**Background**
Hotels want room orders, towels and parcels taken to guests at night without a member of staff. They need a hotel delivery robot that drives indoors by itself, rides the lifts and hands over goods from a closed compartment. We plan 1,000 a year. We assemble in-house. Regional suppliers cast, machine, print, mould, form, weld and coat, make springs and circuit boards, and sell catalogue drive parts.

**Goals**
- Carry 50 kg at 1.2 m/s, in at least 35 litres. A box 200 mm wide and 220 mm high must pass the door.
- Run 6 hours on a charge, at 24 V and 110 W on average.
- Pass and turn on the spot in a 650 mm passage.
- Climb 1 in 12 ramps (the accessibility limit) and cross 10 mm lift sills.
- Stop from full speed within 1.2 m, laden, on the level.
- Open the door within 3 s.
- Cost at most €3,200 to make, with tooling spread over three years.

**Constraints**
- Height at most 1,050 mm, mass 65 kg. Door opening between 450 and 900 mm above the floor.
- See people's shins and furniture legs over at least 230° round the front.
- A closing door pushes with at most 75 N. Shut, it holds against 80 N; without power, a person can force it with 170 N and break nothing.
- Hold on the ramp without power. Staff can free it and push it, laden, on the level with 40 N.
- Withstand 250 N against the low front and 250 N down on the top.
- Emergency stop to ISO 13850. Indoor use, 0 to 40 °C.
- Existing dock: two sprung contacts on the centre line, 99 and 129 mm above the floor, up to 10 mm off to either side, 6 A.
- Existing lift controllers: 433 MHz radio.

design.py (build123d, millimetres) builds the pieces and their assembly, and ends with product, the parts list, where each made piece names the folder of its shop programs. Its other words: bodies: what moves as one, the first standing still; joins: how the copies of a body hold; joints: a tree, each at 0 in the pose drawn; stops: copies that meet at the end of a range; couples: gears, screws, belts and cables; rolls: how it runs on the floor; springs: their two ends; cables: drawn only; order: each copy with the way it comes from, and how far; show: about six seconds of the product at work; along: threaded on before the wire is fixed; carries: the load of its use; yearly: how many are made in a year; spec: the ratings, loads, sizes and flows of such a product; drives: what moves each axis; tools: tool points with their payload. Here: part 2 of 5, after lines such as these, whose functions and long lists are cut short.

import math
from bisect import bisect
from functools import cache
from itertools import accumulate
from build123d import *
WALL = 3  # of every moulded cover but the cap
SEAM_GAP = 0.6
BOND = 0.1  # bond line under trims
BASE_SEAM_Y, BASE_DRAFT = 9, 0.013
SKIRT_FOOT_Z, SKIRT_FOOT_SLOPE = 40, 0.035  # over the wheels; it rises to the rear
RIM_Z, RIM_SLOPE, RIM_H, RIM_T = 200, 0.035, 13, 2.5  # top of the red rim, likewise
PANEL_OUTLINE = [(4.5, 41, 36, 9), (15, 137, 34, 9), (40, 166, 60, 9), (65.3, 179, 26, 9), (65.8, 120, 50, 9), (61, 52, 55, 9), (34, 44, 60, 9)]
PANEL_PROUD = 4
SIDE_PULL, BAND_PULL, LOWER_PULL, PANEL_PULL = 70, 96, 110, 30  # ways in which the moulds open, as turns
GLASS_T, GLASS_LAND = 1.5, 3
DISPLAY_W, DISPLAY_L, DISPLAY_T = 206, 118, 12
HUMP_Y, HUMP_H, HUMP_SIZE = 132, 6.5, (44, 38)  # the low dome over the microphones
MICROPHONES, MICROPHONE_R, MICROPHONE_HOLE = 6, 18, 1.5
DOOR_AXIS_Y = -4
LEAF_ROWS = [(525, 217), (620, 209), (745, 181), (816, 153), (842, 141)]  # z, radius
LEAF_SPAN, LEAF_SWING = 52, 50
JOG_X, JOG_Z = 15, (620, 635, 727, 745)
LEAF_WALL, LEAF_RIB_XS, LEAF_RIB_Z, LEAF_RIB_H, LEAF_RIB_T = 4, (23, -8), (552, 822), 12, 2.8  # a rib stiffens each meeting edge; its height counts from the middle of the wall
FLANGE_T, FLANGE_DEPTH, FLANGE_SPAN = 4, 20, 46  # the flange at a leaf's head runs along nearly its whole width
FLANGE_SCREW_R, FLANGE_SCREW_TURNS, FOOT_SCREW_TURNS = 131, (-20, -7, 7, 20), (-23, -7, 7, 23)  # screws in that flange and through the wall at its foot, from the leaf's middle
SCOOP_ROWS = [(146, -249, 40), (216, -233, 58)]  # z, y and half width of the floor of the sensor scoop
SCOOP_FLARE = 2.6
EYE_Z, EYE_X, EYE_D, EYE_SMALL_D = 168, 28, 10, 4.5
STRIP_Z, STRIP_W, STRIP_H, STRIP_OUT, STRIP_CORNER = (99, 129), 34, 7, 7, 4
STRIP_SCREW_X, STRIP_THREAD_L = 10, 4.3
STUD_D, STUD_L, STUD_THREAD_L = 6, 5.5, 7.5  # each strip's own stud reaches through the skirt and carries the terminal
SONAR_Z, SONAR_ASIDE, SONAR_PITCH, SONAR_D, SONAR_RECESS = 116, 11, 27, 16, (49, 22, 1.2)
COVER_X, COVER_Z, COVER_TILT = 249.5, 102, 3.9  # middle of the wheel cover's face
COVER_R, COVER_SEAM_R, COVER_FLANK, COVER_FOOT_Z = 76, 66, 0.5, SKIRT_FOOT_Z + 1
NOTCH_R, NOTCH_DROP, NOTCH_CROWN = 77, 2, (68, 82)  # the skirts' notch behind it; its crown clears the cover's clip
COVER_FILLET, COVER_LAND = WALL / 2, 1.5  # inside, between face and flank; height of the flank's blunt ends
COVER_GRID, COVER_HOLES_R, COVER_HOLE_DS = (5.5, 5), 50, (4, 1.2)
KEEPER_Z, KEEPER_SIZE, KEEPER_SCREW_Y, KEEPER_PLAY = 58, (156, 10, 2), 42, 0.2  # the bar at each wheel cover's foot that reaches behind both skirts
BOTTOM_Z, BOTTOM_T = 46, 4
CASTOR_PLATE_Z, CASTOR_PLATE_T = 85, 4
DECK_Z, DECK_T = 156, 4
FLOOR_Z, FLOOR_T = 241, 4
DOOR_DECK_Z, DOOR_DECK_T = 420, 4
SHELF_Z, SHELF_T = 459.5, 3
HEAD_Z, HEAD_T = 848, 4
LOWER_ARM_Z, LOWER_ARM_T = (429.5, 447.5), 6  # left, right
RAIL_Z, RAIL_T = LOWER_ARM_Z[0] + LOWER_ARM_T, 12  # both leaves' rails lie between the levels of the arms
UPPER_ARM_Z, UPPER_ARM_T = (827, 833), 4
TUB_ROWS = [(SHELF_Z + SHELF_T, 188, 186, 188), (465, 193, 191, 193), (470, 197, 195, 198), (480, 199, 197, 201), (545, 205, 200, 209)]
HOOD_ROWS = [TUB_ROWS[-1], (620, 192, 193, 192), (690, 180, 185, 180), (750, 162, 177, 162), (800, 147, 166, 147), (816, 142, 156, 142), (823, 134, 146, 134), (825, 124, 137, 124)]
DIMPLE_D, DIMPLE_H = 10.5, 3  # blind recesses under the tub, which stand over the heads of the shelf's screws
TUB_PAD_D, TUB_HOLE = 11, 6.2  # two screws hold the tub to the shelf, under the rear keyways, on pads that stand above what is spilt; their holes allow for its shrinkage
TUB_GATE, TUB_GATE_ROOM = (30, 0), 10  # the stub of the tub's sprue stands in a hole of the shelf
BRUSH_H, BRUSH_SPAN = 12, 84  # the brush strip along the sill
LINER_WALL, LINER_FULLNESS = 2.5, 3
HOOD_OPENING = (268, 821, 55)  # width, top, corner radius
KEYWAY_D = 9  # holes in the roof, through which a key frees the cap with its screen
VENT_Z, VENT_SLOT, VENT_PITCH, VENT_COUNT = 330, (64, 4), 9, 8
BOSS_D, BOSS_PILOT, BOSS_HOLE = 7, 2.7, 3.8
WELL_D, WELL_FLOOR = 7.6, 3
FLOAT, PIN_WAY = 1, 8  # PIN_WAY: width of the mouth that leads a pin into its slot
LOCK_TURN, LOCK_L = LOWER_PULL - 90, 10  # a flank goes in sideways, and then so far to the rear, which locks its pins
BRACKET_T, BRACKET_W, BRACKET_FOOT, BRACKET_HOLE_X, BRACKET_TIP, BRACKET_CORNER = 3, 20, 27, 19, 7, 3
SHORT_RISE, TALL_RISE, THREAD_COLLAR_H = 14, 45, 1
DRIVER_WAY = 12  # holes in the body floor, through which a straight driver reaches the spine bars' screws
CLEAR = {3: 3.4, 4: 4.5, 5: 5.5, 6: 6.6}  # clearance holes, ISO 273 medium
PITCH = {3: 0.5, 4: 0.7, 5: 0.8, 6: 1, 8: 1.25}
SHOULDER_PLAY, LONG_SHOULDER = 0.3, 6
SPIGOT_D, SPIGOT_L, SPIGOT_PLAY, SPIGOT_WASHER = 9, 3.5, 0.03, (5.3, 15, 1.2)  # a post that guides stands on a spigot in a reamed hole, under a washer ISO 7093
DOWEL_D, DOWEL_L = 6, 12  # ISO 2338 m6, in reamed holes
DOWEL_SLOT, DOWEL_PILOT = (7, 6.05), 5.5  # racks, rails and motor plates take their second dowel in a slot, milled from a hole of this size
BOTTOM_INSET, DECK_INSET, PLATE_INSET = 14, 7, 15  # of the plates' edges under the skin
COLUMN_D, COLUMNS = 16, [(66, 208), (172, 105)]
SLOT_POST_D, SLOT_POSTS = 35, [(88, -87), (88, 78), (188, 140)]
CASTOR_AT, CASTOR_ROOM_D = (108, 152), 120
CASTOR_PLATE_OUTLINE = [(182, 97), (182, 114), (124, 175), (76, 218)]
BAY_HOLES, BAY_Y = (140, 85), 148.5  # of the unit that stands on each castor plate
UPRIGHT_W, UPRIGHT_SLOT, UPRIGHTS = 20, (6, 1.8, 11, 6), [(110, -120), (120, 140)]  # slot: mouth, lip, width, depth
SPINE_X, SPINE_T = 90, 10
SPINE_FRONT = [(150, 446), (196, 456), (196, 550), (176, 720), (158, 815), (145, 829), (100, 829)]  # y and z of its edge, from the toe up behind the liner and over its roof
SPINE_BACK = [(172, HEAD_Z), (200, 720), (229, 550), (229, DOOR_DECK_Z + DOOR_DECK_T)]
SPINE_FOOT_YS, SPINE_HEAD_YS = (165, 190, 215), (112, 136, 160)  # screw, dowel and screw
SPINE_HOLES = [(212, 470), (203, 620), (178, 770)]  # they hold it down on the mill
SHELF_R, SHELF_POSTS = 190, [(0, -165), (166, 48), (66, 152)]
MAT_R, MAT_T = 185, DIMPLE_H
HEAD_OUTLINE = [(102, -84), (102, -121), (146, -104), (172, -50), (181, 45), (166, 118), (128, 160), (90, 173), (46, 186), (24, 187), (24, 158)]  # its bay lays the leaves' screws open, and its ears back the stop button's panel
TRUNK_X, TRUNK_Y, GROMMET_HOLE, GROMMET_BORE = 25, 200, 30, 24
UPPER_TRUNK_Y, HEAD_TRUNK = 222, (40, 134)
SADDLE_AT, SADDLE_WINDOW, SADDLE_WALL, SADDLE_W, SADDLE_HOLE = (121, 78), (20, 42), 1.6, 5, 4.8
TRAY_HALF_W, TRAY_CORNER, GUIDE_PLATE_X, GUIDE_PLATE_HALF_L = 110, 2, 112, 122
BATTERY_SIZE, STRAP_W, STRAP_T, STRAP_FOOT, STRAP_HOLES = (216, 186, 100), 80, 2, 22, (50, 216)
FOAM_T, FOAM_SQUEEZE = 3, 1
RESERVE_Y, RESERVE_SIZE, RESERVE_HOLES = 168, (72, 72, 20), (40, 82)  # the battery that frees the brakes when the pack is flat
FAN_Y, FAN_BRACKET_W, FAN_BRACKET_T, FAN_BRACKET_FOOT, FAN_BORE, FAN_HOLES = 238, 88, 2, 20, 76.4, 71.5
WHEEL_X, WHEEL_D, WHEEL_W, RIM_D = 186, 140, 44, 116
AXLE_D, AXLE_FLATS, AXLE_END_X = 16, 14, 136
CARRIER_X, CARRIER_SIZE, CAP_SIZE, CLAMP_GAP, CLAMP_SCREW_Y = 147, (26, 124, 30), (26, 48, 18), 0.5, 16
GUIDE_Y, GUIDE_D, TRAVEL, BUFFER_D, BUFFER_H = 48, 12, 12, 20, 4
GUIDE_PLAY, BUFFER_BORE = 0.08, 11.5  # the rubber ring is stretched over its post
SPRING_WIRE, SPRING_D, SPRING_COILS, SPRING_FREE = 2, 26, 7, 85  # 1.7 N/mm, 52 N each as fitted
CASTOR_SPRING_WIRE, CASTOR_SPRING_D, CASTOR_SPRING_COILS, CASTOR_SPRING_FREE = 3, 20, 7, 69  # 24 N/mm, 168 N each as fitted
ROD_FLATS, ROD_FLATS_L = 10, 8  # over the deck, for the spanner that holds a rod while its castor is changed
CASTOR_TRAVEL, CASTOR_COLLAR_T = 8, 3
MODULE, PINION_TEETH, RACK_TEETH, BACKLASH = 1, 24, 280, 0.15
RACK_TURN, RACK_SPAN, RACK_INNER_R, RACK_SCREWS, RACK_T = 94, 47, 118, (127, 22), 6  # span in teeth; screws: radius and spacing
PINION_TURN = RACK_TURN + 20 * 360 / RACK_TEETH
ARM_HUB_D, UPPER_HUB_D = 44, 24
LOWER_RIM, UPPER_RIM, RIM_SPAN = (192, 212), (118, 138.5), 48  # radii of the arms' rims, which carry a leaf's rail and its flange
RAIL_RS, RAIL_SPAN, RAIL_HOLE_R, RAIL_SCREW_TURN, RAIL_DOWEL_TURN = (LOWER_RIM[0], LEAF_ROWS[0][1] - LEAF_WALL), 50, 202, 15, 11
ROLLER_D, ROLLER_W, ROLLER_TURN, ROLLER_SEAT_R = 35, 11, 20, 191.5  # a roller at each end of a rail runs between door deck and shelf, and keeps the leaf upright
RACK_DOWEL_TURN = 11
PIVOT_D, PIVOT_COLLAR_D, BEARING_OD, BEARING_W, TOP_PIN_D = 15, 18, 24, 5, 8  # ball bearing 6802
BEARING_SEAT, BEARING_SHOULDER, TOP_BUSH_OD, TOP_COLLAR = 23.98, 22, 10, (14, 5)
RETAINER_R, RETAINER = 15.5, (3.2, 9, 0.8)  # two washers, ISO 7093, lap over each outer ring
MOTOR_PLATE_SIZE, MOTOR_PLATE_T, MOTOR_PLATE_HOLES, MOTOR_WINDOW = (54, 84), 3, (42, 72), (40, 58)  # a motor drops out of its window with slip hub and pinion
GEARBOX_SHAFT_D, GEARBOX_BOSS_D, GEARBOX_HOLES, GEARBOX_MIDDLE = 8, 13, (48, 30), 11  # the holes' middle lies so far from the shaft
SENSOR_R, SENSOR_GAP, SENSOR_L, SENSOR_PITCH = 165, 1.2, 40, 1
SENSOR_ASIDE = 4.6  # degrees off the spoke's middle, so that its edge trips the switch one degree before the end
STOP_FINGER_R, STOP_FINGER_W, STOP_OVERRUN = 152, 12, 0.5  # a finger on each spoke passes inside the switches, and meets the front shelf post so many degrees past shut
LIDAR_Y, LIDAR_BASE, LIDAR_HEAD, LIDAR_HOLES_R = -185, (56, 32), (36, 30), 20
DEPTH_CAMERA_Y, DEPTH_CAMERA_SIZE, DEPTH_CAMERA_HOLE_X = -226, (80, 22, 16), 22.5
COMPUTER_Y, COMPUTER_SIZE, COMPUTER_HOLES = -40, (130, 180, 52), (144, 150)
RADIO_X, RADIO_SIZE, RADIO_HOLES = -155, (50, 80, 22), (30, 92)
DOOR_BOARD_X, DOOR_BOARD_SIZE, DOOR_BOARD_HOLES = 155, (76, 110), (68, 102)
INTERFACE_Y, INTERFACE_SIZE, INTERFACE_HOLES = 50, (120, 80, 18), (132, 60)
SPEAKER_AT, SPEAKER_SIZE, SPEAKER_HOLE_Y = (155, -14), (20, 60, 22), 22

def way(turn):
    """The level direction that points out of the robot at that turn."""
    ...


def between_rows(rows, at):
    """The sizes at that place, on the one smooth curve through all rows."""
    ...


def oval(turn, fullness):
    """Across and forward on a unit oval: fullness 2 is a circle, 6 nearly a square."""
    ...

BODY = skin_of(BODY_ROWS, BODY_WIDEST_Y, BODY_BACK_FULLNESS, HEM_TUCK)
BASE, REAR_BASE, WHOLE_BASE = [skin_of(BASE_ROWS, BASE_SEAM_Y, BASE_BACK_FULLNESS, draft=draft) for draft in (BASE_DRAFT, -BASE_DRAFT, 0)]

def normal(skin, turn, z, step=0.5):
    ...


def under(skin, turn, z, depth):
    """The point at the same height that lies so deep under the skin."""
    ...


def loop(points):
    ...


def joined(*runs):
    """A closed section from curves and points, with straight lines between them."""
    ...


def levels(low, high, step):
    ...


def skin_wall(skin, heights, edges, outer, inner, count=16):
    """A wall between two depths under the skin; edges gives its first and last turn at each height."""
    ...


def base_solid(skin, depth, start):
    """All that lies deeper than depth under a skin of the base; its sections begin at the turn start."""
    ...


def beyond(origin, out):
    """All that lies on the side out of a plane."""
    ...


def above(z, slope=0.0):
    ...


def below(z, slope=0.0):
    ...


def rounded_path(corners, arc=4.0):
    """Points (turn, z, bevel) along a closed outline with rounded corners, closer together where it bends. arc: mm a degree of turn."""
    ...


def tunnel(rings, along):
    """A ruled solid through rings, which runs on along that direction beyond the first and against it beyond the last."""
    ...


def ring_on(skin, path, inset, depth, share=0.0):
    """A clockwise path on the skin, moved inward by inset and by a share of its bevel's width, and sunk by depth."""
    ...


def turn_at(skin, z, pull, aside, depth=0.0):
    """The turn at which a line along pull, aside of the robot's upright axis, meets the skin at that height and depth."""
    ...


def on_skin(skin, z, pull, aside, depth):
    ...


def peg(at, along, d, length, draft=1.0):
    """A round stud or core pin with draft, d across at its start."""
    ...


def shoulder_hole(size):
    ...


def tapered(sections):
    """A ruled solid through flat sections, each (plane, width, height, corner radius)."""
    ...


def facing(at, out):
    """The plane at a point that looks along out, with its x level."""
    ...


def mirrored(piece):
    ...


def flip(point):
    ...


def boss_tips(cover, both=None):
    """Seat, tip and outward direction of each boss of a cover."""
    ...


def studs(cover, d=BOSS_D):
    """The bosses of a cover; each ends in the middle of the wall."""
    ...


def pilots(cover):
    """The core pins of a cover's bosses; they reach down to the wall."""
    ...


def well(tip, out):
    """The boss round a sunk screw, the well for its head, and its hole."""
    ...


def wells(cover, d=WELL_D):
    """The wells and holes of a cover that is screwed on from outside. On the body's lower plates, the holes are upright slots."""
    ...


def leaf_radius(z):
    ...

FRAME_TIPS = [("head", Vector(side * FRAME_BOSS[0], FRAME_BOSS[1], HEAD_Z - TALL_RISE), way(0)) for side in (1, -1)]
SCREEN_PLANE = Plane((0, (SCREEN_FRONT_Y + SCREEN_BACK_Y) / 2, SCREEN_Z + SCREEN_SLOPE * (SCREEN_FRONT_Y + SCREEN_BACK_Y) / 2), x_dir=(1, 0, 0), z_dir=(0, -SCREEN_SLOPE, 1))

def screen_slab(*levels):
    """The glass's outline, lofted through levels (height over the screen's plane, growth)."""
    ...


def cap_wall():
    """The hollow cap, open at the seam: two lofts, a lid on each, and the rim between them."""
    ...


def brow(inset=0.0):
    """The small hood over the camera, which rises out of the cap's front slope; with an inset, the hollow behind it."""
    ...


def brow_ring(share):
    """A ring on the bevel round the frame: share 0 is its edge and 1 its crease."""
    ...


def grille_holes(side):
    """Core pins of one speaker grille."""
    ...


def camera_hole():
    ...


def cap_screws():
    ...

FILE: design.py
@cache
def cap_blank():
    """The cap as cavity and core form it, without the holes of the side cores."""
    notch = tunnel([brow_ring(2.4), brow_ring(0), [p + Vector(0, 20, 0) for p in brow_ring(0)]], way(0))
    mid_lid = beyond(SCREEN_PLANE.offset(-2.6).origin, SCREEN_PLANE.z_dir)
    bosses, sinks, holes = zip(*[(peg(at, (0, 0, 1), WELL_D + 6, 30) - mid_lid, peg(at + Vector(0, 0, WELL_FLOOR), (0, 0, 1), WELL_D + 1.5, 30), peg(at - Vector(0, 0, 1), (0, 0, 1), shoulder_hole(4), 5))
                                 for at in cap_screws()])
    with BuildPart() as cap:
        add(cap_wall())
        add([brow(), *bosses])
        add(notch, mode=Mode.SUBTRACT)
        add(brow(WALL), mode=Mode.SUBTRACT)
        add(screen_slab((-GLASS_T - 0.2, 0.2), (1, 1)), mode=Mode.SUBTRACT)
        with Locations((0, HUMP_Y - 8, 920)), PolarLocations(MICROPHONE_R, MICROPHONES):
            Cylinder(MICROPHONE_HOLE / 2, 30, mode=Mode.SUBTRACT)
        add([*sinks, *holes], mode=Mode.SUBTRACT)
        add(tapered([(SCREEN_PLANE.offset(height), DISPLAY_W + grow, DISPLAY_L + grow, 4) for height, grow in ((-7, 1), (0, 5))]), mode=Mode.SUBTRACT)
    return cap.part


def make_cap():
    with BuildPart() as cap:
        add(cap_blank())
        add([*grille_holes(1), *grille_holes(-1), camera_hole()], mode=Mode.SUBTRACT)
    return cap.part


# ---- Leaves and liner
DOOR_AXIS = Axis((0, DOOR_AXIS_Y, 0), (0, 0, 1))


def about_door(radius, turn, z=0.0):
    return Vector(0, DOOR_AXIS_Y, z) + way(turn) * radius


def leaf_screws(side):
    """Where the screws' heads bear, and the way that they look: outward from the wall at the foot, and upward from the flange."""
    foot, head = [[side * (LEAF_SPAN / 2 + turn) for turn in turns] for turns in (FOOT_SCREW_TURNS, FLANGE_SCREW_TURNS)]
    return ([(about_door(LEAF_ROWS[0][1], turn, RAIL_Z + RAIL_T / 2), way(turn)) for turn in foot]
            + [(about_door(FLANGE_SCREW_R, turn, UPPER_ARM_Z[side < 0] + UPPER_ARM_T + FLANGE_T), Vector(0, 0, 1)) for turn in head])


def leaf_rib(side):
    """It leans the way that the mould opens, and runs out into the wall at both ends."""
    inward, across = -way(side * LEAF_SPAN / 2), way(side * LEAF_SPAN / 2 + 90)
    x, (low, high), sections = LEAF_RIB_XS[side < 0], LEAF_RIB_Z, []
    for z in levels(low, high, 18):
        root = Vector(x, DOOR_AXIS_Y - math.sqrt((leaf_radius(z) - LEAF_WALL / 2) ** 2 - x ** 2), z)
        height = 1 + (LEAF_RIB_H - 1) * (1 - ((2 * z - low - high) / (high - low)) ** 4)
        corners = [(0, 1), (0, -1), (height, -1), (height, 1)]
        sections.append(Wire.make_polygon([root + inward * deep + across * (flank * (LEAF_RIB_T / 2 - deep * math.tan(math.radians(1.5)))) for deep, flank in corners]))
    return Solid.make_loft(sections)


def leaf_blank(side):
    foot, head = RAIL_Z, UPPER_ARM_Z[side < 0] + UPPER_ARM_T
    waist, radius = LEAF_ROWS[0]
    heights = [waist + (head + FLANGE_T - waist) * k / 8 for k in range(9)]
    first = -8 if side > 0 else -LEAF_SPAN
    section = Plane((0, DOOR_AXIS_Y, 0), x_dir=way(first), z_dir=way(first - 90))
    flange = Plane((0, DOOR_AXIS_Y, 0), x_dir=way(side * LEAF_SPAN / 2 - FLANGE_SPAN / 2), z_dir=way(side * LEAF_SPAN / 2 - FLANGE_SPAN / 2 - 90))
    with BuildPart() as leaf:
        with BuildSketch(section):
            with BuildLine():
                outer = Spline([(leaf_radius(z), z) for z in heights])
                inner = Spline([(leaf_radius(z) - LEAF_WALL * math.hypot(1, leaf_radius(z + 0.5) - leaf_radius(z - 0.5)), z) for z in heights])
                Line(outer @ 1, inner @ 1)
                Polyline(outer @ 0, (radius, foot), (radius - LEAF_WALL, foot), inner @ 0)
            make_face()
        revolve(axis=DOOR_AXIS, revolution_arc=LEAF_SPAN + 8)
        with BuildSketch(flange):
            top = leaf_radius(head + FLANGE_T)
            Polygon((top - FLANGE_DEPTH, head), (top, head), (top - 1, head + FLANGE_T), (top - FLANGE_DEPTH, head + FLANGE_T), align=None)
        revolve(axis=DOOR_AXIS, revolution_arc=FLANGE_SPAN)
        with BuildSketch(Plane.XZ):  # the stepped seam
            seam = [(0, 400), (0, JOG_Z[0]), (JOG_X, JOG_Z[1]), (JOG_X, JOG_Z[2]), (0, JOG_Z[3]), (0, 860)]
            Polygon(*[(x + side * 0.5, z) for x, z in seam], (-side * 60, 860), (-side * 60, 400), align=None)
        extrude(amount=250, dir=way(0), mode=Mode.SUBTRACT)
        add(leaf_rib(side))
    return leaf.part


def leaf(side):
    with BuildPart() as drilled:
        add(leaf_blank(side))
        with Locations(*[Plane(at, z_dir=out) for at, out in leaf_screws(side)]):
            Cylinder(shoulder_hole(4) / 2, 2 * FLANGE_T + 1, mode=Mode.SUBTRACT)
    return drilled.part


def make_left_leaf():
    return leaf(1)


def make_right_leaf():
    return leaf(-1)


def liner_point(turn, z, half, back, front):
    ahead = math.cos(math.radians(turn)) > 0
    across, forward = oval(turn, 2 if ahead else LINER_FULLNESS)
    return Vector(half * across, DOOR_AXIS_Y - forward * (front if ahead else back), z)


def liner_body(rows):
    return Solid.make_loft([loop([liner_point(turn, *row) for turn in range(180, 540, 8)]) for row in rows], ruled=True)


def shelf_screws():
    return [Vector(0, DOOR_AXIS_Y), *[Vector(side * x, y) for x, y in SHELF_POSTS for side in ((1, -1) if x else (1,))]]


TUB_SCREWS = [Vector(at.X, at.Y, TUB_ROWS[0][0] + LONG_SHOULDER) for at in cap_screws()[-2:]]


def make_liner_tub():
    """Floor and sill of the compartment. Unscrewed and lifted off the shelf's screws, it slides out at the front with its hood"""
    room = [(z + LINER_WALL * share, *[size - LINER_WALL * (1 - share / 2) for size in sizes]) for (z, *sizes), share in zip(TUB_ROWS, (1, 0.9, 0.4, 0.1, 0.1))]
    tops = [at + Vector(0, 0, TUB_ROWS[0][0] + DIMPLE_H) for at in shelf_screws()]
    with BuildPart() as tub:
        add(liner_body(TUB_ROWS))
        add(liner_body(room), mode=Mode.SUBTRACT)
        add([peg(at + Vector(0, 0, LINER_WALL), (0, 0, -1), DIMPLE_D + 2 * LINER_WALL - 1, DIMPLE_H + 1, 5) for at in tops])
        add([peg(at, (0, 0, -1), DIMPLE_D, DIMPLE_H + 1, 5) for at in tops], mode=Mode.SUBTRACT)
        add([peg(at, (0, 0, -1), TUB_PAD_D, LONG_SHOULDER - 1, 5) for at in TUB_SCREWS])
        add([peg(at + Vector(0, 0, 1), (0, 0, -1), TUB_HOLE, LONG_SHOULDER + 2) for at in TUB_SCREWS], mode=Mode.SUBTRACT)
    return tub.part


def make_sill_brush():
    """When they open, its bristles stand out to the frame's lip and close the slot"""
    sections, turns = [], levels(-BRUSH_SPAN / 2, BRUSH_SPAN / 2, 7)
    for z in (TUB_ROWS[-1][0] - BRUSH_H - 1, TUB_ROWS[-1][0] - 1):
        sizes = [size + BOND for size in between_rows(TUB_ROWS[-2:], z)]
        root = Edge.make_spline([liner_point(turn, z, *sizes) for turn in turns])
        tips = Edge.make_spline([about_door(leaf_radius(z) - LEAF_WALL - 0.3, turn, z) for turn in turns[::-1]])
        sections.append(joined(root, tips))
    with BuildPart() as brush:
        add(Solid.make_loft(sections, ruled=True))
    return brush.part


def make_liner_hood():
    """Walls and roof of the compartment, open toward the leaves"""
    room = [(z - LINER_WALL * share, *[size - LINER_WALL * (1 - share / 2) for size in sizes]) for (z, *sizes), share in zip(HOOD_ROWS, (0.1, 0, 0, 0, 0.1, 0.4, 0.9, 1))]
    width, top, corner = HOOD_OPENING
    with BuildPart() as hood:
        add(liner_body(HOOD_ROWS))
        add(liner_body(room), mode=Mode.SUBTRACT)
        with BuildSketch(Plane.XZ.offset(40)) as opening:
            with Locations((0, top)):
                Trapezoid(width + 14, 300, 88, align=(Align.CENTER, Align.MAX))
            fillet(opening.vertices().group_by(Axis.Y)[-1], corner)
        extrude(amount=220, mode=Mode.SUBTRACT)
        add(peg((0, DOOR_AXIS_Y, HOOD_ROWS[-1][0] + 1), (0, 0, -1), TOP_PIN_D + 0.2, 6), mode=Mode.SUBTRACT)
        add([peg((at.X, at.Y, HOOD_ROWS[-1][0] + 1), (0, 0, -1), KEYWAY_D, 20) for at in cap_screws()], mode=Mode.SUBTRACT)
    return hood.part


# ======================================================================== Covers of the base
def scoop(depth):
    """The recess round the depth camera, moved inward by depth."""
    return Solid.make_loft([Wire.make_polygon([(-half, y + depth, z), (half, y + depth, z), (half + 30 * SCOOP_FLARE, y + depth - 30, z), (-half - 30 * SCOOP_FLARE, y + depth - 30, z)])
                            for z, y, half in SCOOP_ROWS], ruled=True)


def base_body(depth, side):
    """The base's skin with its scoop; side is -1 for the front half and 1 for the rear."""
    return base_solid(BASE, depth, 180) - scoop(depth * 1.05) if side < 0 else base_solid(REAR_BASE, depth, 0)


def other_half(side, gap):
    return beyond((0, BASE_SEAM_Y + side * gap, 0), (0, -side, 0))


STRIP_PLANES = [facing(BASE(0, z), normal(BASE, 0, z)) for z in STRIP_Z]
SONAR_PLANE = facing(on_skin(BASE, SONAR_Z, PANEL_PULL, SONAR_ASIDE, -PANEL_PROUD), way(PANEL_PULL))


def skirt(side, bosses, holes):
    with BuildPart() as half:
        add(base_body(0, side))
        add(base_body(WALL, side), mode=Mode.SUBTRACT)
        add(bosses)
        add([other_half(side, SEAM_GAP / 2), above(RIM_Z, RIM_SLOPE), below(SKIRT_FOOT_Z, SKIRT_FOOT_SLOPE), *holes], mode=Mode.SUBTRACT)
        with BuildSketch(Plane.YZ):  # notches behind the wheel covers
            with Locations((BASE_SEAM_Y, COVER_Z)):
                Ellipse(*NOTCH_CROWN)
            with Locations((BASE_SEAM_Y, COVER_Z - NOTCH_DROP)):
                Circle(NOTCH_R)
        extrude(amount=300, both=True, mode=Mode.SUBTRACT)
    return half.part


def make_front_skirt():
    windows = [Vector(side * (SONAR_PLANE.origin.X - 5), -190, SONAR_Z) for side in (1, -1)]
    with BuildPart() as front:
        add(skirt(-1, studs("front skirt"), pilots("front skirt")))
        add([tapered([(facing(at, way(0)).offset(y), 56 + grow, 26 + grow, 6) for y, grow in ((0, 1), (50, 0))]) for at in windows], mode=Mode.SUBTRACT)
        add([peg((x, -250, EYE_Z), way(180), d, 15) for x, d in ((-EYE_X, EYE_D), (0, EYE_SMALL_D))], mode=Mode.SUBTRACT)
        add(tapered([(facing((EYE_X, -250, EYE_Z), way(180)).offset(y), EYE_D + grow, EYE_D - 1 + grow, 1.5) for y, grow in ((0, 0), (15, 0.5))]), mode=Mode.SUBTRACT)
        add([peg(plane.from_local_coords((x, 0, -WALL / 2)) + way(0) * 3, way(180), d, 6) for plane in STRIP_PLANES
             for x, d in ((-STRIP_SCREW_X, shoulder_hole(3)), (0, STUD_D + 0.5), (STRIP_SCREW_X, shoulder_hole(3)))], mode=Mode.SUBTRACT)
    return front.part


def make_rear_skirt():
    """Four screws from outside free it, and lay the fuses and the battery's plugs open"""
    return skirt(1, studs("rear skirt", WELL_D + 4), wells("rear skirt"))


def rim(side):
    with BuildPart() as band:
        add(base_body(-RIM_T - BOND, side))
        add([other_half(side, SEAM_GAP / 2), above(RIM_Z, RIM_SLOPE), below(RIM_Z - RIM_H, RIM_SLOPE)], mode=Mode.SUBTRACT)
        add(base_body(-BOND, side), mode=Mode.SUBTRACT)
    return band.part


def make_front_rim():
    return rim(-1)


def make_rear_rim():
    return rim(1)


@cache
def make_left_sensor_panel():
    path = rounded_path(PANEL_OUTLINE)
    length, height, depth = SONAR_RECESS
    with BuildPart() as panel:
        add(skin_wall(BASE, (25, 195), lambda z: (0, 72), -PANEL_PROUD, -BOND))
        add(tunnel([ring_on(BASE, path, 0, -PANEL_PROUD - 0.9, 1.3), ring_on(BASE, path, 0, -1), ring_on(BASE, path, 0.1, 3)], way(PANEL_PULL)), mode=Mode.INTERSECT)
        add(tapered([(SONAR_PLANE.offset(out), length + grow, height + grow, height) for out, grow in ((-5, -1), (2, 1))]) & skin_wall(BASE, (90, 140), lambda z: (22, 44), -9, depth - PANEL_PROUD, 6), mode=Mode.SUBTRACT)
        add([peg(SONAR_PLANE.from_local_coords((x, 0, 1)), -SONAR_PLANE.z_dir, SONAR_D + 0.1, 10, 0.6) for x in (-SONAR_PITCH / 2, SONAR_PITCH / 2)], mode=Mode.SUBTRACT)
    return panel.part


def make_right_sensor_panel():
    return mirrored(make_left_sensor_panel())


COVER_PLANE = facing((COVER_X, BASE_SEAM_Y, COVER_Z), Vector(1, 0, 0).rotate(Axis.Y, COVER_TILT))
COVER_SCREW = Vector(COVER_X - 4, BASE_SEAM_Y, DECK_Z + DECK_T + SHORT_RISE)  # where the cover's boss meets its clip
KEEPER_X = round(BASE(turn_at(BASE, KEEPER_Z - KEEPER_SIZE[1] / 2, 90, BASE_SEAM_Y - KEEPER_SIZE[0] / 2), KEEPER_Z - KEEPER_SIZE[1] / 2).X - WALL - KEEPER_PLAY, 1)
KEEPER_TIPS = [Vector(KEEPER_X, BASE_SEAM_Y + side * KEEPER_SCREW_Y, KEEPER_Z) for side in (1, -1)]


@cache
def make_left_wheel_cover():
    boss, head_room, hole = well(COVER_SCREW, way(90))
    grid = [(i * COVER_GRID[0], j * COVER_GRID[1]) for i in range(-9, 10) for j in range(-10, 11) if (i + j) % 2 == 0]
    big, small = COVER_HOLE_DS
    keeper_boss_l = -COVER_PLANE.to_local_coords(KEEPER_TIPS[0]).Z - WALL
    with BuildPart() as hollow:
        add(peg(COVER_PLANE.origin - COVER_PLANE.z_dir * WALL, -COVER_PLANE.z_dir, 2 * COVER_R - 3, 22, math.degrees(math.atan(COVER_FLANK))))
        fillet(hollow.edges().filter_by(GeomType.CIRCLE).sort_by(SortBy.RADIUS)[0], COVER_FILLET)
        add(below(COVER_FOOT_Z + COVER_LAND, SKIRT_FOOT_SLOPE), mode=Mode.SUBTRACT)
        foot = hollow.faces().sort_by(Axis.Z)[0]
        loft([foot, Pos(0, 0, -2 * COVER_LAND) * foot], ruled=True)
    with BuildPart() as cover:
        with BuildSketch(Plane(COVER_PLANE.origin, x_dir=COVER_PLANE.x_dir, z_dir=COVER_PLANE.y_dir)) as section:
            Polygon((0, 0), (COVER_SEAM_R - 0.6, 0), (COVER_SEAM_R, 0.6), (COVER_SEAM_R + 0.6, 0), (COVER_R, 0), (COVER_R + 22 * COVER_FLANK, 22), (0, 22), align=None)
            fillet(section.vertices().sort_by(Axis.X)[-2], 3)
        revolve(axis=Axis(COVER_PLANE.origin, COVER_PLANE.z_dir))
        add(hollow.part - boss, mode=Mode.SUBTRACT)
        add([base_solid(WHOLE_BASE, -BOND, 270), below(COVER_FOOT_Z, SKIRT_FOOT_SLOPE)], mode=Mode.SUBTRACT)
        add([peg(tip, way(90), BOSS_D, 30) - beyond(COVER_PLANE.offset(-WALL / 2).origin, COVER_PLANE.z_dir) for tip in KEEPER_TIPS])
        add([head_room, hole, *[peg(tip - way(90), way(90), BOSS_PILOT + 0.1, keeper_boss_l + 1, -0.6) for tip in KEEPER_TIPS]], mode=Mode.SUBTRACT)
        add([peg(COVER_PLANE.from_local_coords((x, y, 0)) + way(90), way(270), round(big + (small - big) * math.hypot(x, y) / COVER_HOLES_R, 1), WALL + 2)
             for x, y in grid if math.hypot(x, y) <= COVER_HOLES_R], mode=Mode.SUBTRACT)
    return cover.part


def make_right_wheel_cover():
    return mirrored(make_left_wheel_cover())


# ======================================================================== Frame
LOW = (Align.CENTER, Align.CENTER, Align.MIN)
HIGH = (Align.CENTER, Align.CENTER, Align.MAX)


def both(places):
    """Each place and its mirror image."""
    return [(side * x, y) for x, y in places for side in ((1, -1) if x else (1,))]


def four(x, y):
    return both([(x, y), (x, -y)])


def grid(spacing, x=0.0, y=0.0):
    return [(x + dx, y + dy) for dx, dy in four(spacing[0] / 2, spacing[1] / 2)]


def plan(points):
    return [(point.X, point.Y) for point in points]


def mounts(cover):
    return boss_tips(cover, True)


COVER_CLIPS = [("deck", tip, out) for tip, out in ((COVER_SCREW, way(90)), (flip(COVER_SCREW), way(270)))]
BRACKETS = [*mounts("stem"), *FRAME_TIPS, *mounts("side"), *mounts("lower"), *mounts("front skirt")]
CLIPS = [*mounts("rear panel"), *mounts("lower lock"), *mounts("rear skirt"), *COVER_CLIPS]
PINNED, SCREWED = [[bracket for bracket in BRACKETS if bracket[0].endswith("pin") == pinned] for pinned in (True, False)]

def feet(brackets, *seats):
    """Where the screws go through the feet of the brackets on those seats."""
    return plan(tip - out * BRACKET_HOLE_X for seat, tip, out in brackets if seat in seats)


COLUMN_PLACES = [place for column in COLUMNS for place in four(*column)]
GUIDE_PLACES = four(CARRIER_X, GUIDE_Y)
CASTOR_PLACES = four(*CASTOR_AT)
SPINE_FOOT_SCREWS, SPINE_HEAD_SCREWS = [both([(SPINE_X, y) for y in ys[::2]]) for ys in (SPINE_FOOT_YS, SPINE_HEAD_YS)]
SPINE_FOOT_DOWELS, SPINE_HEAD_DOWELS = [both([(SPINE_X, ys[1])]) for ys in (SPINE_FOOT_YS, SPINE_HEAD_YS)]
TRUNKS = both([(TRUNK_X, TRUNK_Y)])
SHELF_PLACES = plan(shelf_screws())
LIDAR_SCREWS = plan(Vector(0, LIDAR_Y) + way(turn) * LIDAR_HOLES_R for turn in (60, 180, 300))
DEPTH_CAMERA_SCREWS = both([(DEPTH_CAMERA_HOLE_X, DEPTH_CAMERA_Y)])
FAN_FOOT_SCREWS = both([(FAN_BRACKET_W / 2 - 12, FAN_Y - 12)])
PINION_AT = about_door(MODULE * (RACK_TEETH + PINION_TEETH) / 2, PINION_TURN)
MOTOR_PLACES = both([(PINION_AT.X, PINION_AT.Y - GEARBOX_MIDDLE)])
MOTOR_PLATE_SCREWS, MOTOR_PLATE_DOWELS = [[(side * MOTOR_PLATE_HOLES[0] / 2, side * slant * MOTOR_PLATE_HOLES[1] / 2) for side in (1, -1)] for slant in (1, -1)]
SENSOR_PLACES = both(plan(about_door(SENSOR_R, LEAF_SPAN / 2 + swing) for swing in (-SENSOR_ASIDE, LEAF_SWING + SENSOR_ASIDE)))
SPEAKER_SCREWS = both([(SPEAKER_AT[0], SPEAKER_AT[1] + side * SPEAKER_HOLE_Y) for side in (1, -1)])
STANDOFF_PLACES = [*plan(cap_screws()), (0, HUMP_Y - 8)]


def at_motors(places):
    return [(x + dx, y + dy) for x, y in MOTOR_PLACES for dx, dy in places]


def skin_outline(skin, z, inset):
    """A plate's outline in twelve arcs, so far inside a skin."""
    points = plan(under(skin, turn, z, inset) for turn in range(0, 361, 15))
    with BuildSketch() as outline:
        with BuildLine():
            for k in range(0, 24, 2):
                ThreePointArc(points[k:k + 3])
        make_face()
    return outline.sketch


def symmetric_outline(half, corner):
    with BuildSketch() as outline:
        Polygon(*half, *[(-x, y) for x, y in half[::-1]], align=None)
        fillet(outline.vertices(), corner)
    return outline.sketch


def plate(outline, thickness, *holes):
    """A flat plate with holes, each (diameter, places). Those of 3, 4, 5 and 8 are tapped, and those of dowels, spigots and bushes reamed."""
    with BuildPart() as flat:
        extrude(outline, amount=thickness, dir=(0, 0, 1))
        for d, places in holes:
            with Locations(*places):
                Hole(d / 2)
    return flat.part


def dowel_slot(dowels, depth):
    """The first of two dowels locates a piece, and the second clocks it: its slot points at the first, so that their distance may stray."""
    first, second = map(Vector, dowels)
    with BuildPart() as slot:
        with BuildSketch(Plane(second, x_dir=first - second, z_dir=(0, 0, 1))):
            SlotOverall(*DOWEL_SLOT)
        extrude(amount=depth)
    return slot.part


def dowel_holes(dowels):
    return (DOWEL_D, dowels[:1]), (DOWEL_PILOT, dowels[1:])


def underside(x, width, length):
    """The part of the base's underside in a rectangle that begins at x, less the room of castors, wheels and axle caps."""
    with BuildSketch() as outline:
        add(skin_outline(WHOLE_BASE, BOTTOM_Z, BOTTOM_INSET))
        with Locations((x, 0)):
            Rectangle(width, length, align=(Align.MIN, Align.CENTER), mode=Mode.INTERSECT)
        with Locations(*CASTOR_PLACES):
            Circle(CASTOR_ROOM_D / 2, mode=Mode.SUBTRACT)
        with Locations((WHEEL_X + 24, 0)):
            RectangleRounded(WHEEL_W + 56, WHEEL_D + 10, 6, mode=Mode.SUBTRACT)
        with Locations((CARRIER_X + 13, 0)):
            RectangleRounded(CAP_SIZE[0] + 34, CAP_SIZE[1] + 8, 4, mode=Mode.SUBTRACT)
    return outline.sketch


def tray_outline():
    with BuildSketch() as outline:
        add(underside(-TRAY_HALF_W, 2 * TRAY_HALF_W, 600))
        fillet([corner for corner in outline.vertices() if abs(corner.X) > CASTOR_AT[0]], TRAY_CORNER)
    return outline.sketch


def make_battery_tray():
    """It comes out downward with the pack, and leaves wheels."""
    return plate(tray_outline(), BOTTOM_T, (CLEAR[6], four(*COLUMNS[0])), (CLEAR[4], feet(BRACKETS, "bottom")),
                 (4, grid(STRAP_HOLES) + feet(CLIPS, "tray")), (3, grid(RESERVE_HOLES, 0, RESERVE_Y)))


def make_guide_plate():
    """It holds the lower ends of one wheel's guide posts; turned over, it serves the other side."""
    columns, guides = [[(x, y), (x, -y)] for x, y in (COLUMNS[1], (CARRIER_X, GUIDE_Y))]
    return plate(underside(GUIDE_PLATE_X, 150, 2 * GUIDE_PLATE_HALF_L), BOTTOM_T, (CLEAR[6], columns), (SPIGOT_D, guides))


def make_castor_plate():
    return plate(symmetric_outline(CASTOR_PLATE_OUTLINE, 6), CASTOR_PLATE_T, (CLEAR[6], both(COLUMNS)), (GUIDE_BUSH_OD, both([CASTOR_AT])), (3, grid(BAY_HOLES, 0, BAY_Y)))


def make_deck():
    return plate(skin_outline(WHOLE_BASE, DECK_Z, DECK_INSET), DECK_T, (CLEAR[6], COLUMN_PLACES + both(SLOT_POSTS)), (SPIGOT_D, GUIDE_PLACES), (GUIDE_BUSH_OD, CASTOR_PLACES),
                 (GROMMET_HOLE, TRUNKS), (4, feet(BRACKETS + CLIPS, "under deck", "deck")), (CLEAR[3], LIDAR_SCREWS + DEPTH_CAMERA_SCREWS), (SADDLE_HOLE, four(*SADDLE_AT)))


def slotted_outline(z, seat):
    """The outline of a plate of the body, with the slots for the covers' pins: straight for the stem, and hooked for the flanks."""
    with BuildSketch() as outline:
        add(skin_outline(BODY, z, PLATE_INSET))
        for at in map(Vector, feet(mounts("stem"), seat)):
            SlotCenterPoint(at + way(0) * 20, at, shoulder_hole(4), mode=Mode.SUBTRACT)
        for at in map(Vector, feet(mounts("side") + mounts("lower"), seat)):
            side = math.copysign(1, at.X)
            corner, end = at + way(side * LOCK_TURN) * LOCK_L, at - way(side * LOCK_TURN) * FLOAT
            SlotCenterPoint((corner + end) / 2, end, shoulder_hole(4), mode=Mode.SUBTRACT)
            SlotCenterPoint(corner + way(side * 90) * 40, corner, PIN_WAY, mode=Mode.SUBTRACT)
    return outline.sketch


def make_body_floor():
    return plate(slotted_outline(FLOOR_Z, "floor pin"), FLOOR_T, (CLEAR[6], both(SLOT_POSTS)), (CLEAR[5], both(UPRIGHTS)), (GROMMET_HOLE, TRUNKS), (DRIVER_WAY, SPINE_FOOT_SCREWS),
                 (4, feet(CLIPS, "floor") + grid(COMPUTER_HOLES, 0, COMPUTER_Y) + FAN_FOOT_SCREWS), (3, grid(DOOR_BOARD_HOLES, DOOR_BOARD_X) + grid(RADIO_HOLES, RADIO_X)))


def make_door_deck():
    """The reamed holes of the pivot post and of the motor plates' dowels set the gears' centre distance."""
    with BuildSketch() as outline:
        add(slotted_outline(DOOR_DECK_Z, "door deck pin"))
        with Locations(*MOTOR_PLACES):
            RectangleRounded(*MOTOR_WINDOW, 4, mode=Mode.SUBTRACT)
    return plate(outline.sketch, DOOR_DECK_T, (CLEAR[5], both(UPRIGHTS) + SPINE_FOOT_SCREWS + SHELF_PLACES[1:]), (SPIGOT_D, SHELF_PLACES[:1]),
                 (DOWEL_D, SPINE_FOOT_DOWELS + at_motors(MOTOR_PLATE_DOWELS)), (GROMMET_HOLE, [(0, UPPER_TRUNK_Y)]), (4, feet(CLIPS, "door deck") + at_motors(MOTOR_PLATE_SCREWS)), (8, SENSOR_PLACES))


def motor_plate_blank():
    with BuildSketch() as outline:
        RectangleRounded(*MOTOR_PLATE_SIZE, BRACKET_CORNER)
    return plate(outline.sketch, MOTOR_PLATE_T, (GEARBOX_BOSS_D, [(0, GEARBOX_MIDDLE)]), (CLEAR[4], grid(GEARBOX_HOLES[::-1]) + MOTOR_PLATE_SCREWS), *dowel_holes(MOTOR_PLATE_DOWELS))


def make_motor_plate():
    """It holds a gear motor by its boss, and hangs under the door deck on two dowels and two screws."""
    with BuildPart() as mount:
        add(motor_plate_blank())
        add(dowel_slot(MOTOR_PLATE_DOWELS, MOTOR_PLATE_T), mode=Mode.SUBTRACT)
    return mount.part


def make_cover_keeper():
    with BuildSketch() as outline:
        RectangleRounded(*KEEPER_SIZE[:2], BRACKET_CORNER)
    return plate(outline.sketch, KEEPER_SIZE[2], (BOSS_HOLE, both([(KEEPER_SCREW_Y, 0)])))


def round_about_door(radius):
    with BuildSketch() as outline:
        with Locations((0, DOOR_AXIS_Y)):
            Circle(radius)
    return outline.sketch


def make_shelf():
    return plate(round_about_door(SHELF_R), SHELF_T, (CLEAR[5], SHELF_PLACES), (4, plan(TUB_SCREWS)), (TUB_GATE_ROOM, [TUB_GATE]))


def make_mat():
    return plate(round_about_door(MAT_R), MAT_T, (DIMPLE_D + 2 * LINER_WALL + 0.5, SHELF_PLACES), (TUB_PAD_D + 1.5, plan(TUB_SCREWS)))


def make_head_plate():
    return plate(symmetric_outline(HEAD_OUTLINE, 5), HEAD_T, (CLEAR[5], SPINE_HEAD_SCREWS), (DOWEL_D, SPINE_HEAD_DOWELS), (SPIGOT_D, [(0, DOOR_AXIS_Y)]),
                 (CLEAR[4], STANDOFF_PLACES + feet(BRACKETS, "head")),
                 (4, feet(CLIPS, "head")), (CLEAR[3], SPEAKER_SCREWS), (3, grid(INTERFACE_HOLES, 0, INTERFACE_Y)), (GROMMET_HOLE, [HEAD_TRUNK]))


def tapped(size, depth, at=(0, 0, 0), along=(0, 0, 1)):
    """A blind thread, and the tapping drill's hole under it."""
    with BuildPart(Plane(at, z_dir=along)) as hole:
        Cylinder(size / 2, depth, align=LOW)
        Cylinder((size - PITCH[size]) / 2, depth + 3 * PITCH[size], align=LOW)
    return hole.part


def tapped_ends(size, depth, length):
    return [tapped(size, depth), tapped(size, depth, (0, 0, length), (0, 0, -1))]


COLUMN_L = DECK_Z - CASTOR_PLATE_Z - CASTOR_PLATE_T
SLOT_POST_L = FLOOR_Z - DECK_Z - DECK_T
DOOR_DECK_TOP = DOOR_DECK_Z + DOOR_DECK_T
SHELF_POST_L = SHELF_Z - DOOR_DECK_TOP
UPRIGHT_L = DOOR_DECK_Z - FLOOR_Z - FLOOR_T
THREAD_L = {5: 13.5, 6: 15, 8: 17}  # depth of the threads in the ends of posts
EDGE_BREAK = 0.5


def post(steps, size, ends=2):
    """A turned post from steps (diameter, z of its upper end), with a thread in each end, or in the lower one alone."""
    with BuildPart() as turned:
        for (d, top), foot in zip(steps, [0, *[top for _, top in steps]]):
            with Locations((0, 0, foot)):
                Cylinder(d / 2, top - foot, align=LOW)
        rims = turned.edges().filter_by(GeomType.CIRCLE).group_by(Axis.Z)
        chamfer(rims[0] + rims[-1], EDGE_BREAK)
        add(tapped_ends(size, THREAD_L[size], steps[-1][1])[:ends], mode=Mode.SUBTRACT)
    return turned.part


COLUMN = [(COLUMN_D, COLUMN_L)], 6
SLOT_POST = [(SLOT_POST_D, SLOT_POST_L)], 6
SHELF_POST = [(COLUMN_D, SHELF_POST_L)], 5


def make_column():
    return post(*COLUMN)


def make_slot_post():
    return post(*SLOT_POST)


def make_shelf_post():
    return post(*SHELF_POST)


def upright_section():
    """The corners of the slotted 20 x 20 profile."""
    mouth, lip, width, depth = UPRIGHT_SLOT
    half = UPRIGHT_W / 2
    slot = [(half, mouth / 2), (half - lip, mouth / 2), (half - lip, width / 2), (half - lip - 1.4, width / 2), (half - depth, width / 2 + lip + 1.4 - depth)]
    side = [*[Vector(x, -y) for x, y in slot], *[Vector(x, y) for x, y in slot[::-1]], Vector(half, half)]
    return plan(corner.rotate(Axis.Z, 90 * k) for k in range(4) for corner in side)


def make_upright():
    with BuildPart() as upright:
        with BuildSketch():
            Polygon(*upright_section(), align=None)
            Circle((5 - PITCH[5]) / 2, mode=Mode.SUBTRACT)
        extrude(amount=UPRIGHT_L)
        add(tapped_ends(5, THREAD_L[5], UPRIGHT_L), mode=Mode.SUBTRACT)
    return upright.part


SPINE_L, DOWEL_DEPTH = HEAD_Z - DOOR_DECK_TOP, DOWEL_L - DOOR_DECK_T + 1
SPINE_ENDS = [(SPINE_FOOT_YS, 0, (0, 1, 0)), (SPINE_HEAD_YS, SPINE_L, (0, -1, 0))]  # holes, height and way in


def spine_blank(stock=0.0):
    """It lies flat: x is the robot's y, and y the height over the door deck. stock: what the mill takes off its foot and its head."""
    corners = [(SPINE_FRONT[0][0], DOOR_DECK_TOP), *SPINE_FRONT, (SPINE_FRONT[-1][0], HEAD_Z), *SPINE_BACK]
    with BuildSketch() as outline:
        Polygon(*[(y, z - DOOR_DECK_TOP + stock * ((z == HEAD_Z) - (z == DOOR_DECK_TOP))) for y, z in corners], align=None)
        fillet(outline.vertices().sort_by(Axis.Y)[2:-2], 8)
    return plate(outline.sketch, SPINE_T, (CLEAR[6], [(y, z - DOOR_DECK_TOP) for y, z in SPINE_HOLES]))


def make_spine_bar():
    """One of the two bows behind the compartment that carry the head. Its foot and its head are milled, and each has a dowel between two screws."""
    with BuildPart() as bar:
        add(spine_blank())
        for (first, middle, last), height, inward in SPINE_ENDS:
            add([tapped(5, THREAD_L[5], (y, height, SPINE_T / 2), inward) for y in (first, last)], mode=Mode.SUBTRACT)
            with Locations(Plane((middle, height, SPINE_T / 2), z_dir=inward)):
                Cylinder(DOWEL_D / 2, DOWEL_DEPTH, align=LOW, mode=Mode.SUBTRACT)  # H7
    return bar.part


def angle_section(foot, height, t):
    """The section of a sheet bent up on a radius of its thickness, with the outer corner at the origin."""
    with BuildSketch() as section:
        Polygon((0, 0), (0, height), (-t, height), (-t, t), (-foot, t), (-foot, 0), align=None)
        fillet(section.vertices().sort_by_distance((-t, t))[0], t)
        fillet(section.vertices().sort_by_distance((0, 0))[0], 2 * t)
    return section.sketch


def bracket(rise, cover_hole, foot_hole):
    """An angle that joins a cover to a plate; a thread in its foot lies in a drawn collar."""
    with BuildPart() as angle:
        extrude(Plane.XZ * angle_section(BRACKET_FOOT, rise + BRACKET_TIP, BRACKET_T), amount=BRACKET_W / 2, both=True)
        fillet((angle.edges().filter_by(Axis.X).group_by(Axis.Z)[-1] + angle.edges().filter_by(Axis.Z).group_by(Axis.X)[0]), BRACKET_CORNER)
        with Locations((-BRACKET_HOLE_X, 0, 0)):
            if foot_hole in PITCH:
                Cylinder((foot_hole + BRACKET_T) / 2, BRACKET_T + THREAD_COLLAR_H, align=LOW)
            Hole(foot_hole / 2)
        with Locations(Plane.YZ.shift_origin((0, 0, rise))):
            Hole(cover_hole / 2)
    return angle.part


def make_short_bracket():
    return bracket(SHORT_RISE, BOSS_HOLE, CLEAR[4])


def make_floor_bracket():
    return bracket(SHORT_RISE, BOSS_HOLE, 4)


def make_tall_bracket():
    return bracket(TALL_RISE, BOSS_HOLE, 4)


def make_short_clip():
    return bracket(SHORT_RISE, 3, CLEAR[4])


def make_tall_clip():
    return bracket(TALL_RISE, 3, CLEAR[4])


FAN_RISE = VENT_Z - FLOOR_Z - FLOOR_T


def make_fan_bracket():
    with BuildPart() as angle:
        extrude(Plane.XZ * angle_section(FAN_BRACKET_FOOT, FAN_RISE + FAN_BRACKET_W / 2, FAN_BRACKET_T), amount=FAN_BRACKET_W / 2, both=True)
        fillet((angle.edges().filter_by(Axis.X).group_by(Axis.Z)[-1] + angle.edges().filter_by(Axis.Z).group_by(Axis.X)[0]), BRACKET_CORNER)
        with Locations(*[(y - FAN_Y, x) for x, y in FAN_FOOT_SCREWS]):
            Hole(CLEAR[4] / 2)
        with Locations(Plane.YZ.shift_origin((0, 0, FAN_RISE))):
            Hole(FAN_BORE / 2)
            with GridLocations(FAN_HOLES, FAN_HOLES, 2, 2):
                Hole(CLEAR[4] / 2)
    return angle.part


STRAP_HALF, STRAP_RISE = BATTERY_SIZE[1] / 2 + 0.5, BATTERY_SIZE[2] + FOAM_T - FOAM_SQUEEZE


def make_battery_strap():
    """A hat of sheet that squeezes a foam pad down on the pack."""
    t, half, tip = STRAP_T, STRAP_HALF, STRAP_HALF + STRAP_FOOT
    with BuildPart() as strap:
        with BuildSketch(Plane.YZ) as section:
            side = [(half, STRAP_RISE), (half, 0), (tip, 0), (tip, t), (half + t, t), (half + t, STRAP_RISE + t)]
            Polygon(*side, *[(-y, z) for y, z in side[::-1]], align=None)
            for corner, radius in zip(side, (t, 2 * t, 0, 0, t, 2 * t)):
                if radius:
                    fillet([section.vertices().sort_by_distance(place)[0] for place in both([corner])], radius)
        extrude(amount=STRAP_W / 2, both=True)
        with Locations(*grid(STRAP_HOLES)):
            Hole(CLEAR[4] / 2)
    return strap.part


# ======================================================================== Suspension
AXLE_Z = WHEEL_D / 2
BOTTOM_TOP = BOTTOM_Z + BOTTOM_T
BUSH_FLANGE_T, GUIDE_BUSH_OD, SLEEVE_SEAT, SPRING_SEAT_T = 1, 14, 18, 2
SLEEVE_Z = BOTTOM_TOP + BUFFER_H + TRAVEL + BUSH_FLANGE_T
SLEEVE_L = DECK_Z - BUFFER_H - TRAVEL - BUSH_FLANGE_T - SLEEVE_Z
SPRING_Z = AXLE_Z + CARRIER_SIZE[2] + SPRING_SEAT_T
SPIGOT = SPIGOT_D - SPIGOT_PLAY, SPIGOT_L
GUIDE_POST = [SPIGOT, (GUIDE_D - GUIDE_PLAY, SPIGOT_L + DECK_Z - BOTTOM_TOP), (SPIGOT[0], 2 * SPIGOT_L + DECK_Z - BOTTOM_TOP)], 5
CASTOR_H = CASTOR_PLATE_Z - CASTOR_TRAVEL - BUFFER_H  # z of the shoulder of a castor's stem
CASTOR_SPRING_Z, CASTOR_SPRING_TOP = CASTOR_PLATE_Z + CASTOR_PLATE_T + BUSH_FLANGE_T + CASTOR_COLLAR_T, DECK_Z - BUSH_FLANGE_T
CASTOR_ROD_L = DECK_Z + DECK_T + 2 + ROD_FLATS_L - CASTOR_H
CASTOR_ROD = [(GUIDE_D - GUIDE_PLAY, CASTOR_SPRING_Z - CASTOR_COLLAR_T - CASTOR_H), (CASTOR_SPRING_D, CASTOR_SPRING_Z - CASTOR_H), (GUIDE_D - GUIDE_PLAY, CASTOR_ROD_L)], 8, 1
GUIDE_SLEEVE = [(SLEEVE_SEAT - 0.04, SPRING_Z - SPRING_SEAT_T - SLEEVE_Z), (SPRING_D, SPRING_Z - SLEEVE_Z), (BUFFER_D + 1, SLEEVE_L)]  # diameter and upper end of each step
AXLE_GROOVE_W, CLAMP_THREAD_L, CARRIER_CORNER, CAP_CORNER = AXLE_D + 0.1, 17, 6, 3


def make_guide_post():
    return post(*GUIDE_POST)


def make_castor_rod():
    """A castor screws into its foot. It slides in castor plate and deck; its collar seats the spring and ends the droop."""
    with BuildPart() as rod:
        add(post(*CASTOR_ROD))
        with Locations((0, 0, CASTOR_ROD_L)), GridLocations(ROD_FLATS + GUIDE_D, 0, 2, 1):
            Box(GUIDE_D, GUIDE_D, ROD_FLATS_L, align=HIGH, mode=Mode.SUBTRACT)
    return rod.part


def make_guide_sleeve():
    """It sets a post's two bushes far apart, so that the overhung wheel doesn't bind them. The spring stands on its collar."""
    with BuildPart() as guide:
        for (d, top), foot in zip(GUIDE_SLEEVE, [0, *[top for _, top in GUIDE_SLEEVE]]):
            with Locations((0, 0, foot)):
                Cylinder(d / 2, top - foot, align=LOW)
        Hole(GUIDE_BUSH_OD / 2)  # H7
        rims = guide.edges().filter_by(GeomType.CIRCLE).group_by(Axis.Z)
        chamfer(rims[0] + rims[-1], EDGE_BREAK)
    return guide.part


def make_wheel_carrier():
    with BuildPart() as carrier:
        with BuildSketch():
            RectangleRounded(*CARRIER_SIZE[:2], CARRIER_CORNER)
        extrude(amount=CARRIER_SIZE[2])
        with Locations((0, GUIDE_Y), (0, -GUIDE_Y)):
            Hole(SLEEVE_SEAT / 2)  # H7
        chamfer(carrier.edges().filter_by(GeomType.CIRCLE).filter_by(lambda edge: abs(edge.radius - SLEEVE_SEAT / 2) < 0.01), EDGE_BREAK)
        Box(CARRIER_SIZE[0], AXLE_GROOVE_W, AXLE_FLATS, mode=Mode.SUBTRACT)
        add([tapped(6, CLAMP_THREAD_L, (0, side * CLAMP_SCREW_Y, 0)) for side in (1, -1)], mode=Mode.SUBTRACT)
    return carrier.part


def make_axle_cap():
    """It stands off the carrier, so that its screws squeeze the axle's flats."""
    with BuildPart() as cap:
        with BuildSketch():
            RectangleRounded(*CAP_SIZE[:2], CAP_CORNER)
        extrude(amount=CAP_SIZE[2])
        with Locations((0, 0, CAP_SIZE[2] + CLAMP_GAP)):
            Box(CAP_SIZE[0], AXLE_GROOVE_W, AXLE_FLATS, mode=Mode.SUBTRACT)
        with Locations((0, CLAMP_SCREW_Y), (0, -CLAMP_SCREW_Y)):
            Hole(CLEAR[6] / 2)
    return cap.part


def sleeve(bore, outer, length):
    with BuildPart() as ring:
        Cylinder(outer / 2, length, align=LOW)
        Hole(bore / 2)
    return ring.part


def make_suspension_spring():
    return sleeve(SPRING_D - 2 * SPRING_WIRE, SPRING_D, DECK_Z - SPRING_Z)


def make_castor_spring():
    return sleeve(CASTOR_SPRING_D - 2 * CASTOR_SPRING_WIRE, CASTOR_SPRING_D, CASTOR_SPRING_TOP - CASTOR_SPRING_Z)


def make_charging_strip():
    """Two screws hold it to the skirt. The terminal is clamped on its stud, metal on metal, with no plastic under that screw."""
    with BuildPart() as strip:
        with BuildSketch(Plane.XZ) as section:
            Rectangle(STRIP_W, STRIP_OUT, align=(Align.CENTER, Align.MIN))
            fillet(section.vertices().group_by(Axis.Y)[-1], STRIP_CORNER)
        extrude(amount=STRIP_H / 2, both=True)
        Cylinder(STUD_D / 2, STUD_L, align=HIGH)
        add([tapped(3, STUD_THREAD_L, (0, 0, -STUD_L)), *[tapped(3, STRIP_THREAD_L, (side * STRIP_SCREW_X, 0, 0)) for side in (1, -1)]], mode=Mode.SUBTRACT)
    return strip.part


# ======================================================================== Drive of the leaves
BEARING_Z = [LOWER_ARM_Z[0], LOWER_ARM_Z[1] + LOWER_ARM_T - BEARING_W]
PIVOT_POST = [SPIGOT, (PIVOT_COLLAR_D, SPIGOT_L + BEARING_Z[0] - DOOR_DECK_TOP), (PIVOT_D, SPIGOT_L + SHELF_POST_L - 0.5)], 5  # short, so that the shelf clamps the bearings
BEARING_SPACER = PIVOT_D + 0.2, PIVOT_COLLAR_D, BEARING_Z[1] - BEARING_Z[0] - BEARING_W
TOP_SLEEVE = PIVOT_D + 0.2, PIVOT_COLLAR_D, SHELF_Z - BEARING_Z[1] - BEARING_W
TOP_PIN_Z = HOOD_ROWS[-1][0] - LINER_WALL  # its lower end steadies the roof of the liner
TOP_PIN = [SPIGOT, (TOP_COLLAR[0], SPIGOT_L + TOP_COLLAR[1]), (TOP_PIN_D - 0.04, SPIGOT_L + HEAD_Z - TOP_PIN_Z)], 5, 1  # it hangs by its spigot
RACK_HOLES = [way(90 + k * RACK_SCREWS[1]) * RACK_SCREWS[0] for k in (-1, 0, 1)]
RACK_DOWELS = [way(90 + k * RACK_DOWEL_TURN) * RACK_SCREWS[0] for k in (-1, 1)]
RAIL_SCREWS, RAIL_DOWELS = [plan(way(LEAF_SPAN / 2 + k * turn) * RAIL_HOLE_R for k in (-1, 1)) for turn in (RAIL_SCREW_TURN, RAIL_DOWEL_TURN)]
RAIL_FOOT_HOLES, RAIL_ROLLER_HOLES = [[(way(LEAF_SPAN / 2 + turn) * radius + Vector(0, 0, RAIL_T / 2), way(LEAF_SPAN / 2 + turn) * sense) for turn in turns]  # mouth and way in
                                      for radius, sense, turns in ((RAIL_RS[1], -1, FOOT_SCREW_TURNS), (ROLLER_SEAT_R, 1, (-ROLLER_TURN, ROLLER_TURN)))]
RETAINER_HOLES = plan(way(turn) * RETAINER_R for turn in (60, 240))


def make_pivot_post():
    return post(*PIVOT_POST)


def make_bearing_spacer():
    return sleeve(*BEARING_SPACER)


def make_top_sleeve():
    return sleeve(*TOP_SLEEVE)


def make_top_pin():
    return post(*TOP_PIN)


def ring_sector(radii, turn, span):
    with BuildSketch() as outline:
        with BuildLine():
            arcs = [CenterArc((0, 0), radius, turn - 90 - span / 2, span) for radius in radii]
            for end in (0, 1):
                Line(arcs[0] @ end, arcs[1] @ end)
        make_face()
    return outline.sketch


def spoke_outline(hub_d, rim, turn):
    """A hub, a spoke, and a rim that carries a leaf from end to end."""
    with BuildSketch() as outline:
        add(ring_sector(rim, turn, RIM_SPAN))
        Rectangle(sum(rim) / 2, 2 * hub_d / 3, rotation=turn - 90, align=(Align.MIN, Align.CENTER))
        fillet(outline.vertices().sort_by_distance((0, 0))[2:], 4)
        Circle(hub_d / 2)
    return outline.sketch


def under_rack(holes):
    return plan(hole.rotate(Axis.Z, RACK_TURN - 90) for hole in holes)


def stop_finger_outline():
    """It ends the stroke of a leaf that is pushed shut by hand, while the rack is still in mesh."""
    post_r, apart = DOOR_AXIS_Y - SHELF_POSTS[0][1], (COLUMN_D + STOP_FINGER_W) / 2
    tip_turn = STOP_OVERRUN + math.degrees(math.acos((post_r ** 2 + STOP_FINGER_R ** 2 - apart ** 2) / (2 * post_r * STOP_FINGER_R)))
    with BuildSketch() as outline:
        with BuildLine():
            middle = CenterArc((0, 0), STOP_FINGER_R, tip_turn - 90, LEAF_SPAN / 2 - tip_turn)
        SlotArc(middle, STOP_FINGER_W)
    return outline.sketch


def lower_arm_blank():
    outer, half = RACK_SCREWS[0] + 7, RACK_SCREWS[1] + 8
    with BuildSketch() as outline:
        for radius, apex, spread, mode in ((outer, 0, half, Mode.ADD), (RACK_INNER_R - 2, 40, half - 9, Mode.SUBTRACT)):
            with BuildLine():
                rim = CenterArc((0, 0), radius, RACK_TURN - 90 - spread, 2 * spread)
                Polyline(rim @ 1, way(RACK_TURN) * apex, rim @ 0)
            make_face(mode=mode)
        fillet(outline.vertices().sort_by_distance((0, 0))[1:], 4)
        add(spoke_outline(ARM_HUB_D, LOWER_RIM, LEAF_SPAN / 2))
        add(stop_finger_outline())
        fillet(outline.vertices().sort_by_distance(way(LEAF_SPAN / 2) * STOP_FINGER_R)[:2], 4)
    return plate(outline.sketch, LOWER_ARM_T, (BEARING_SHOULDER, [(0, 0)]), (4, under_rack(RACK_HOLES)), (3, RETAINER_HOLES), (CLEAR[4], RAIL_SCREWS),
                 (DOWEL_D, under_rack(RACK_DOWELS) + RAIL_DOWELS))
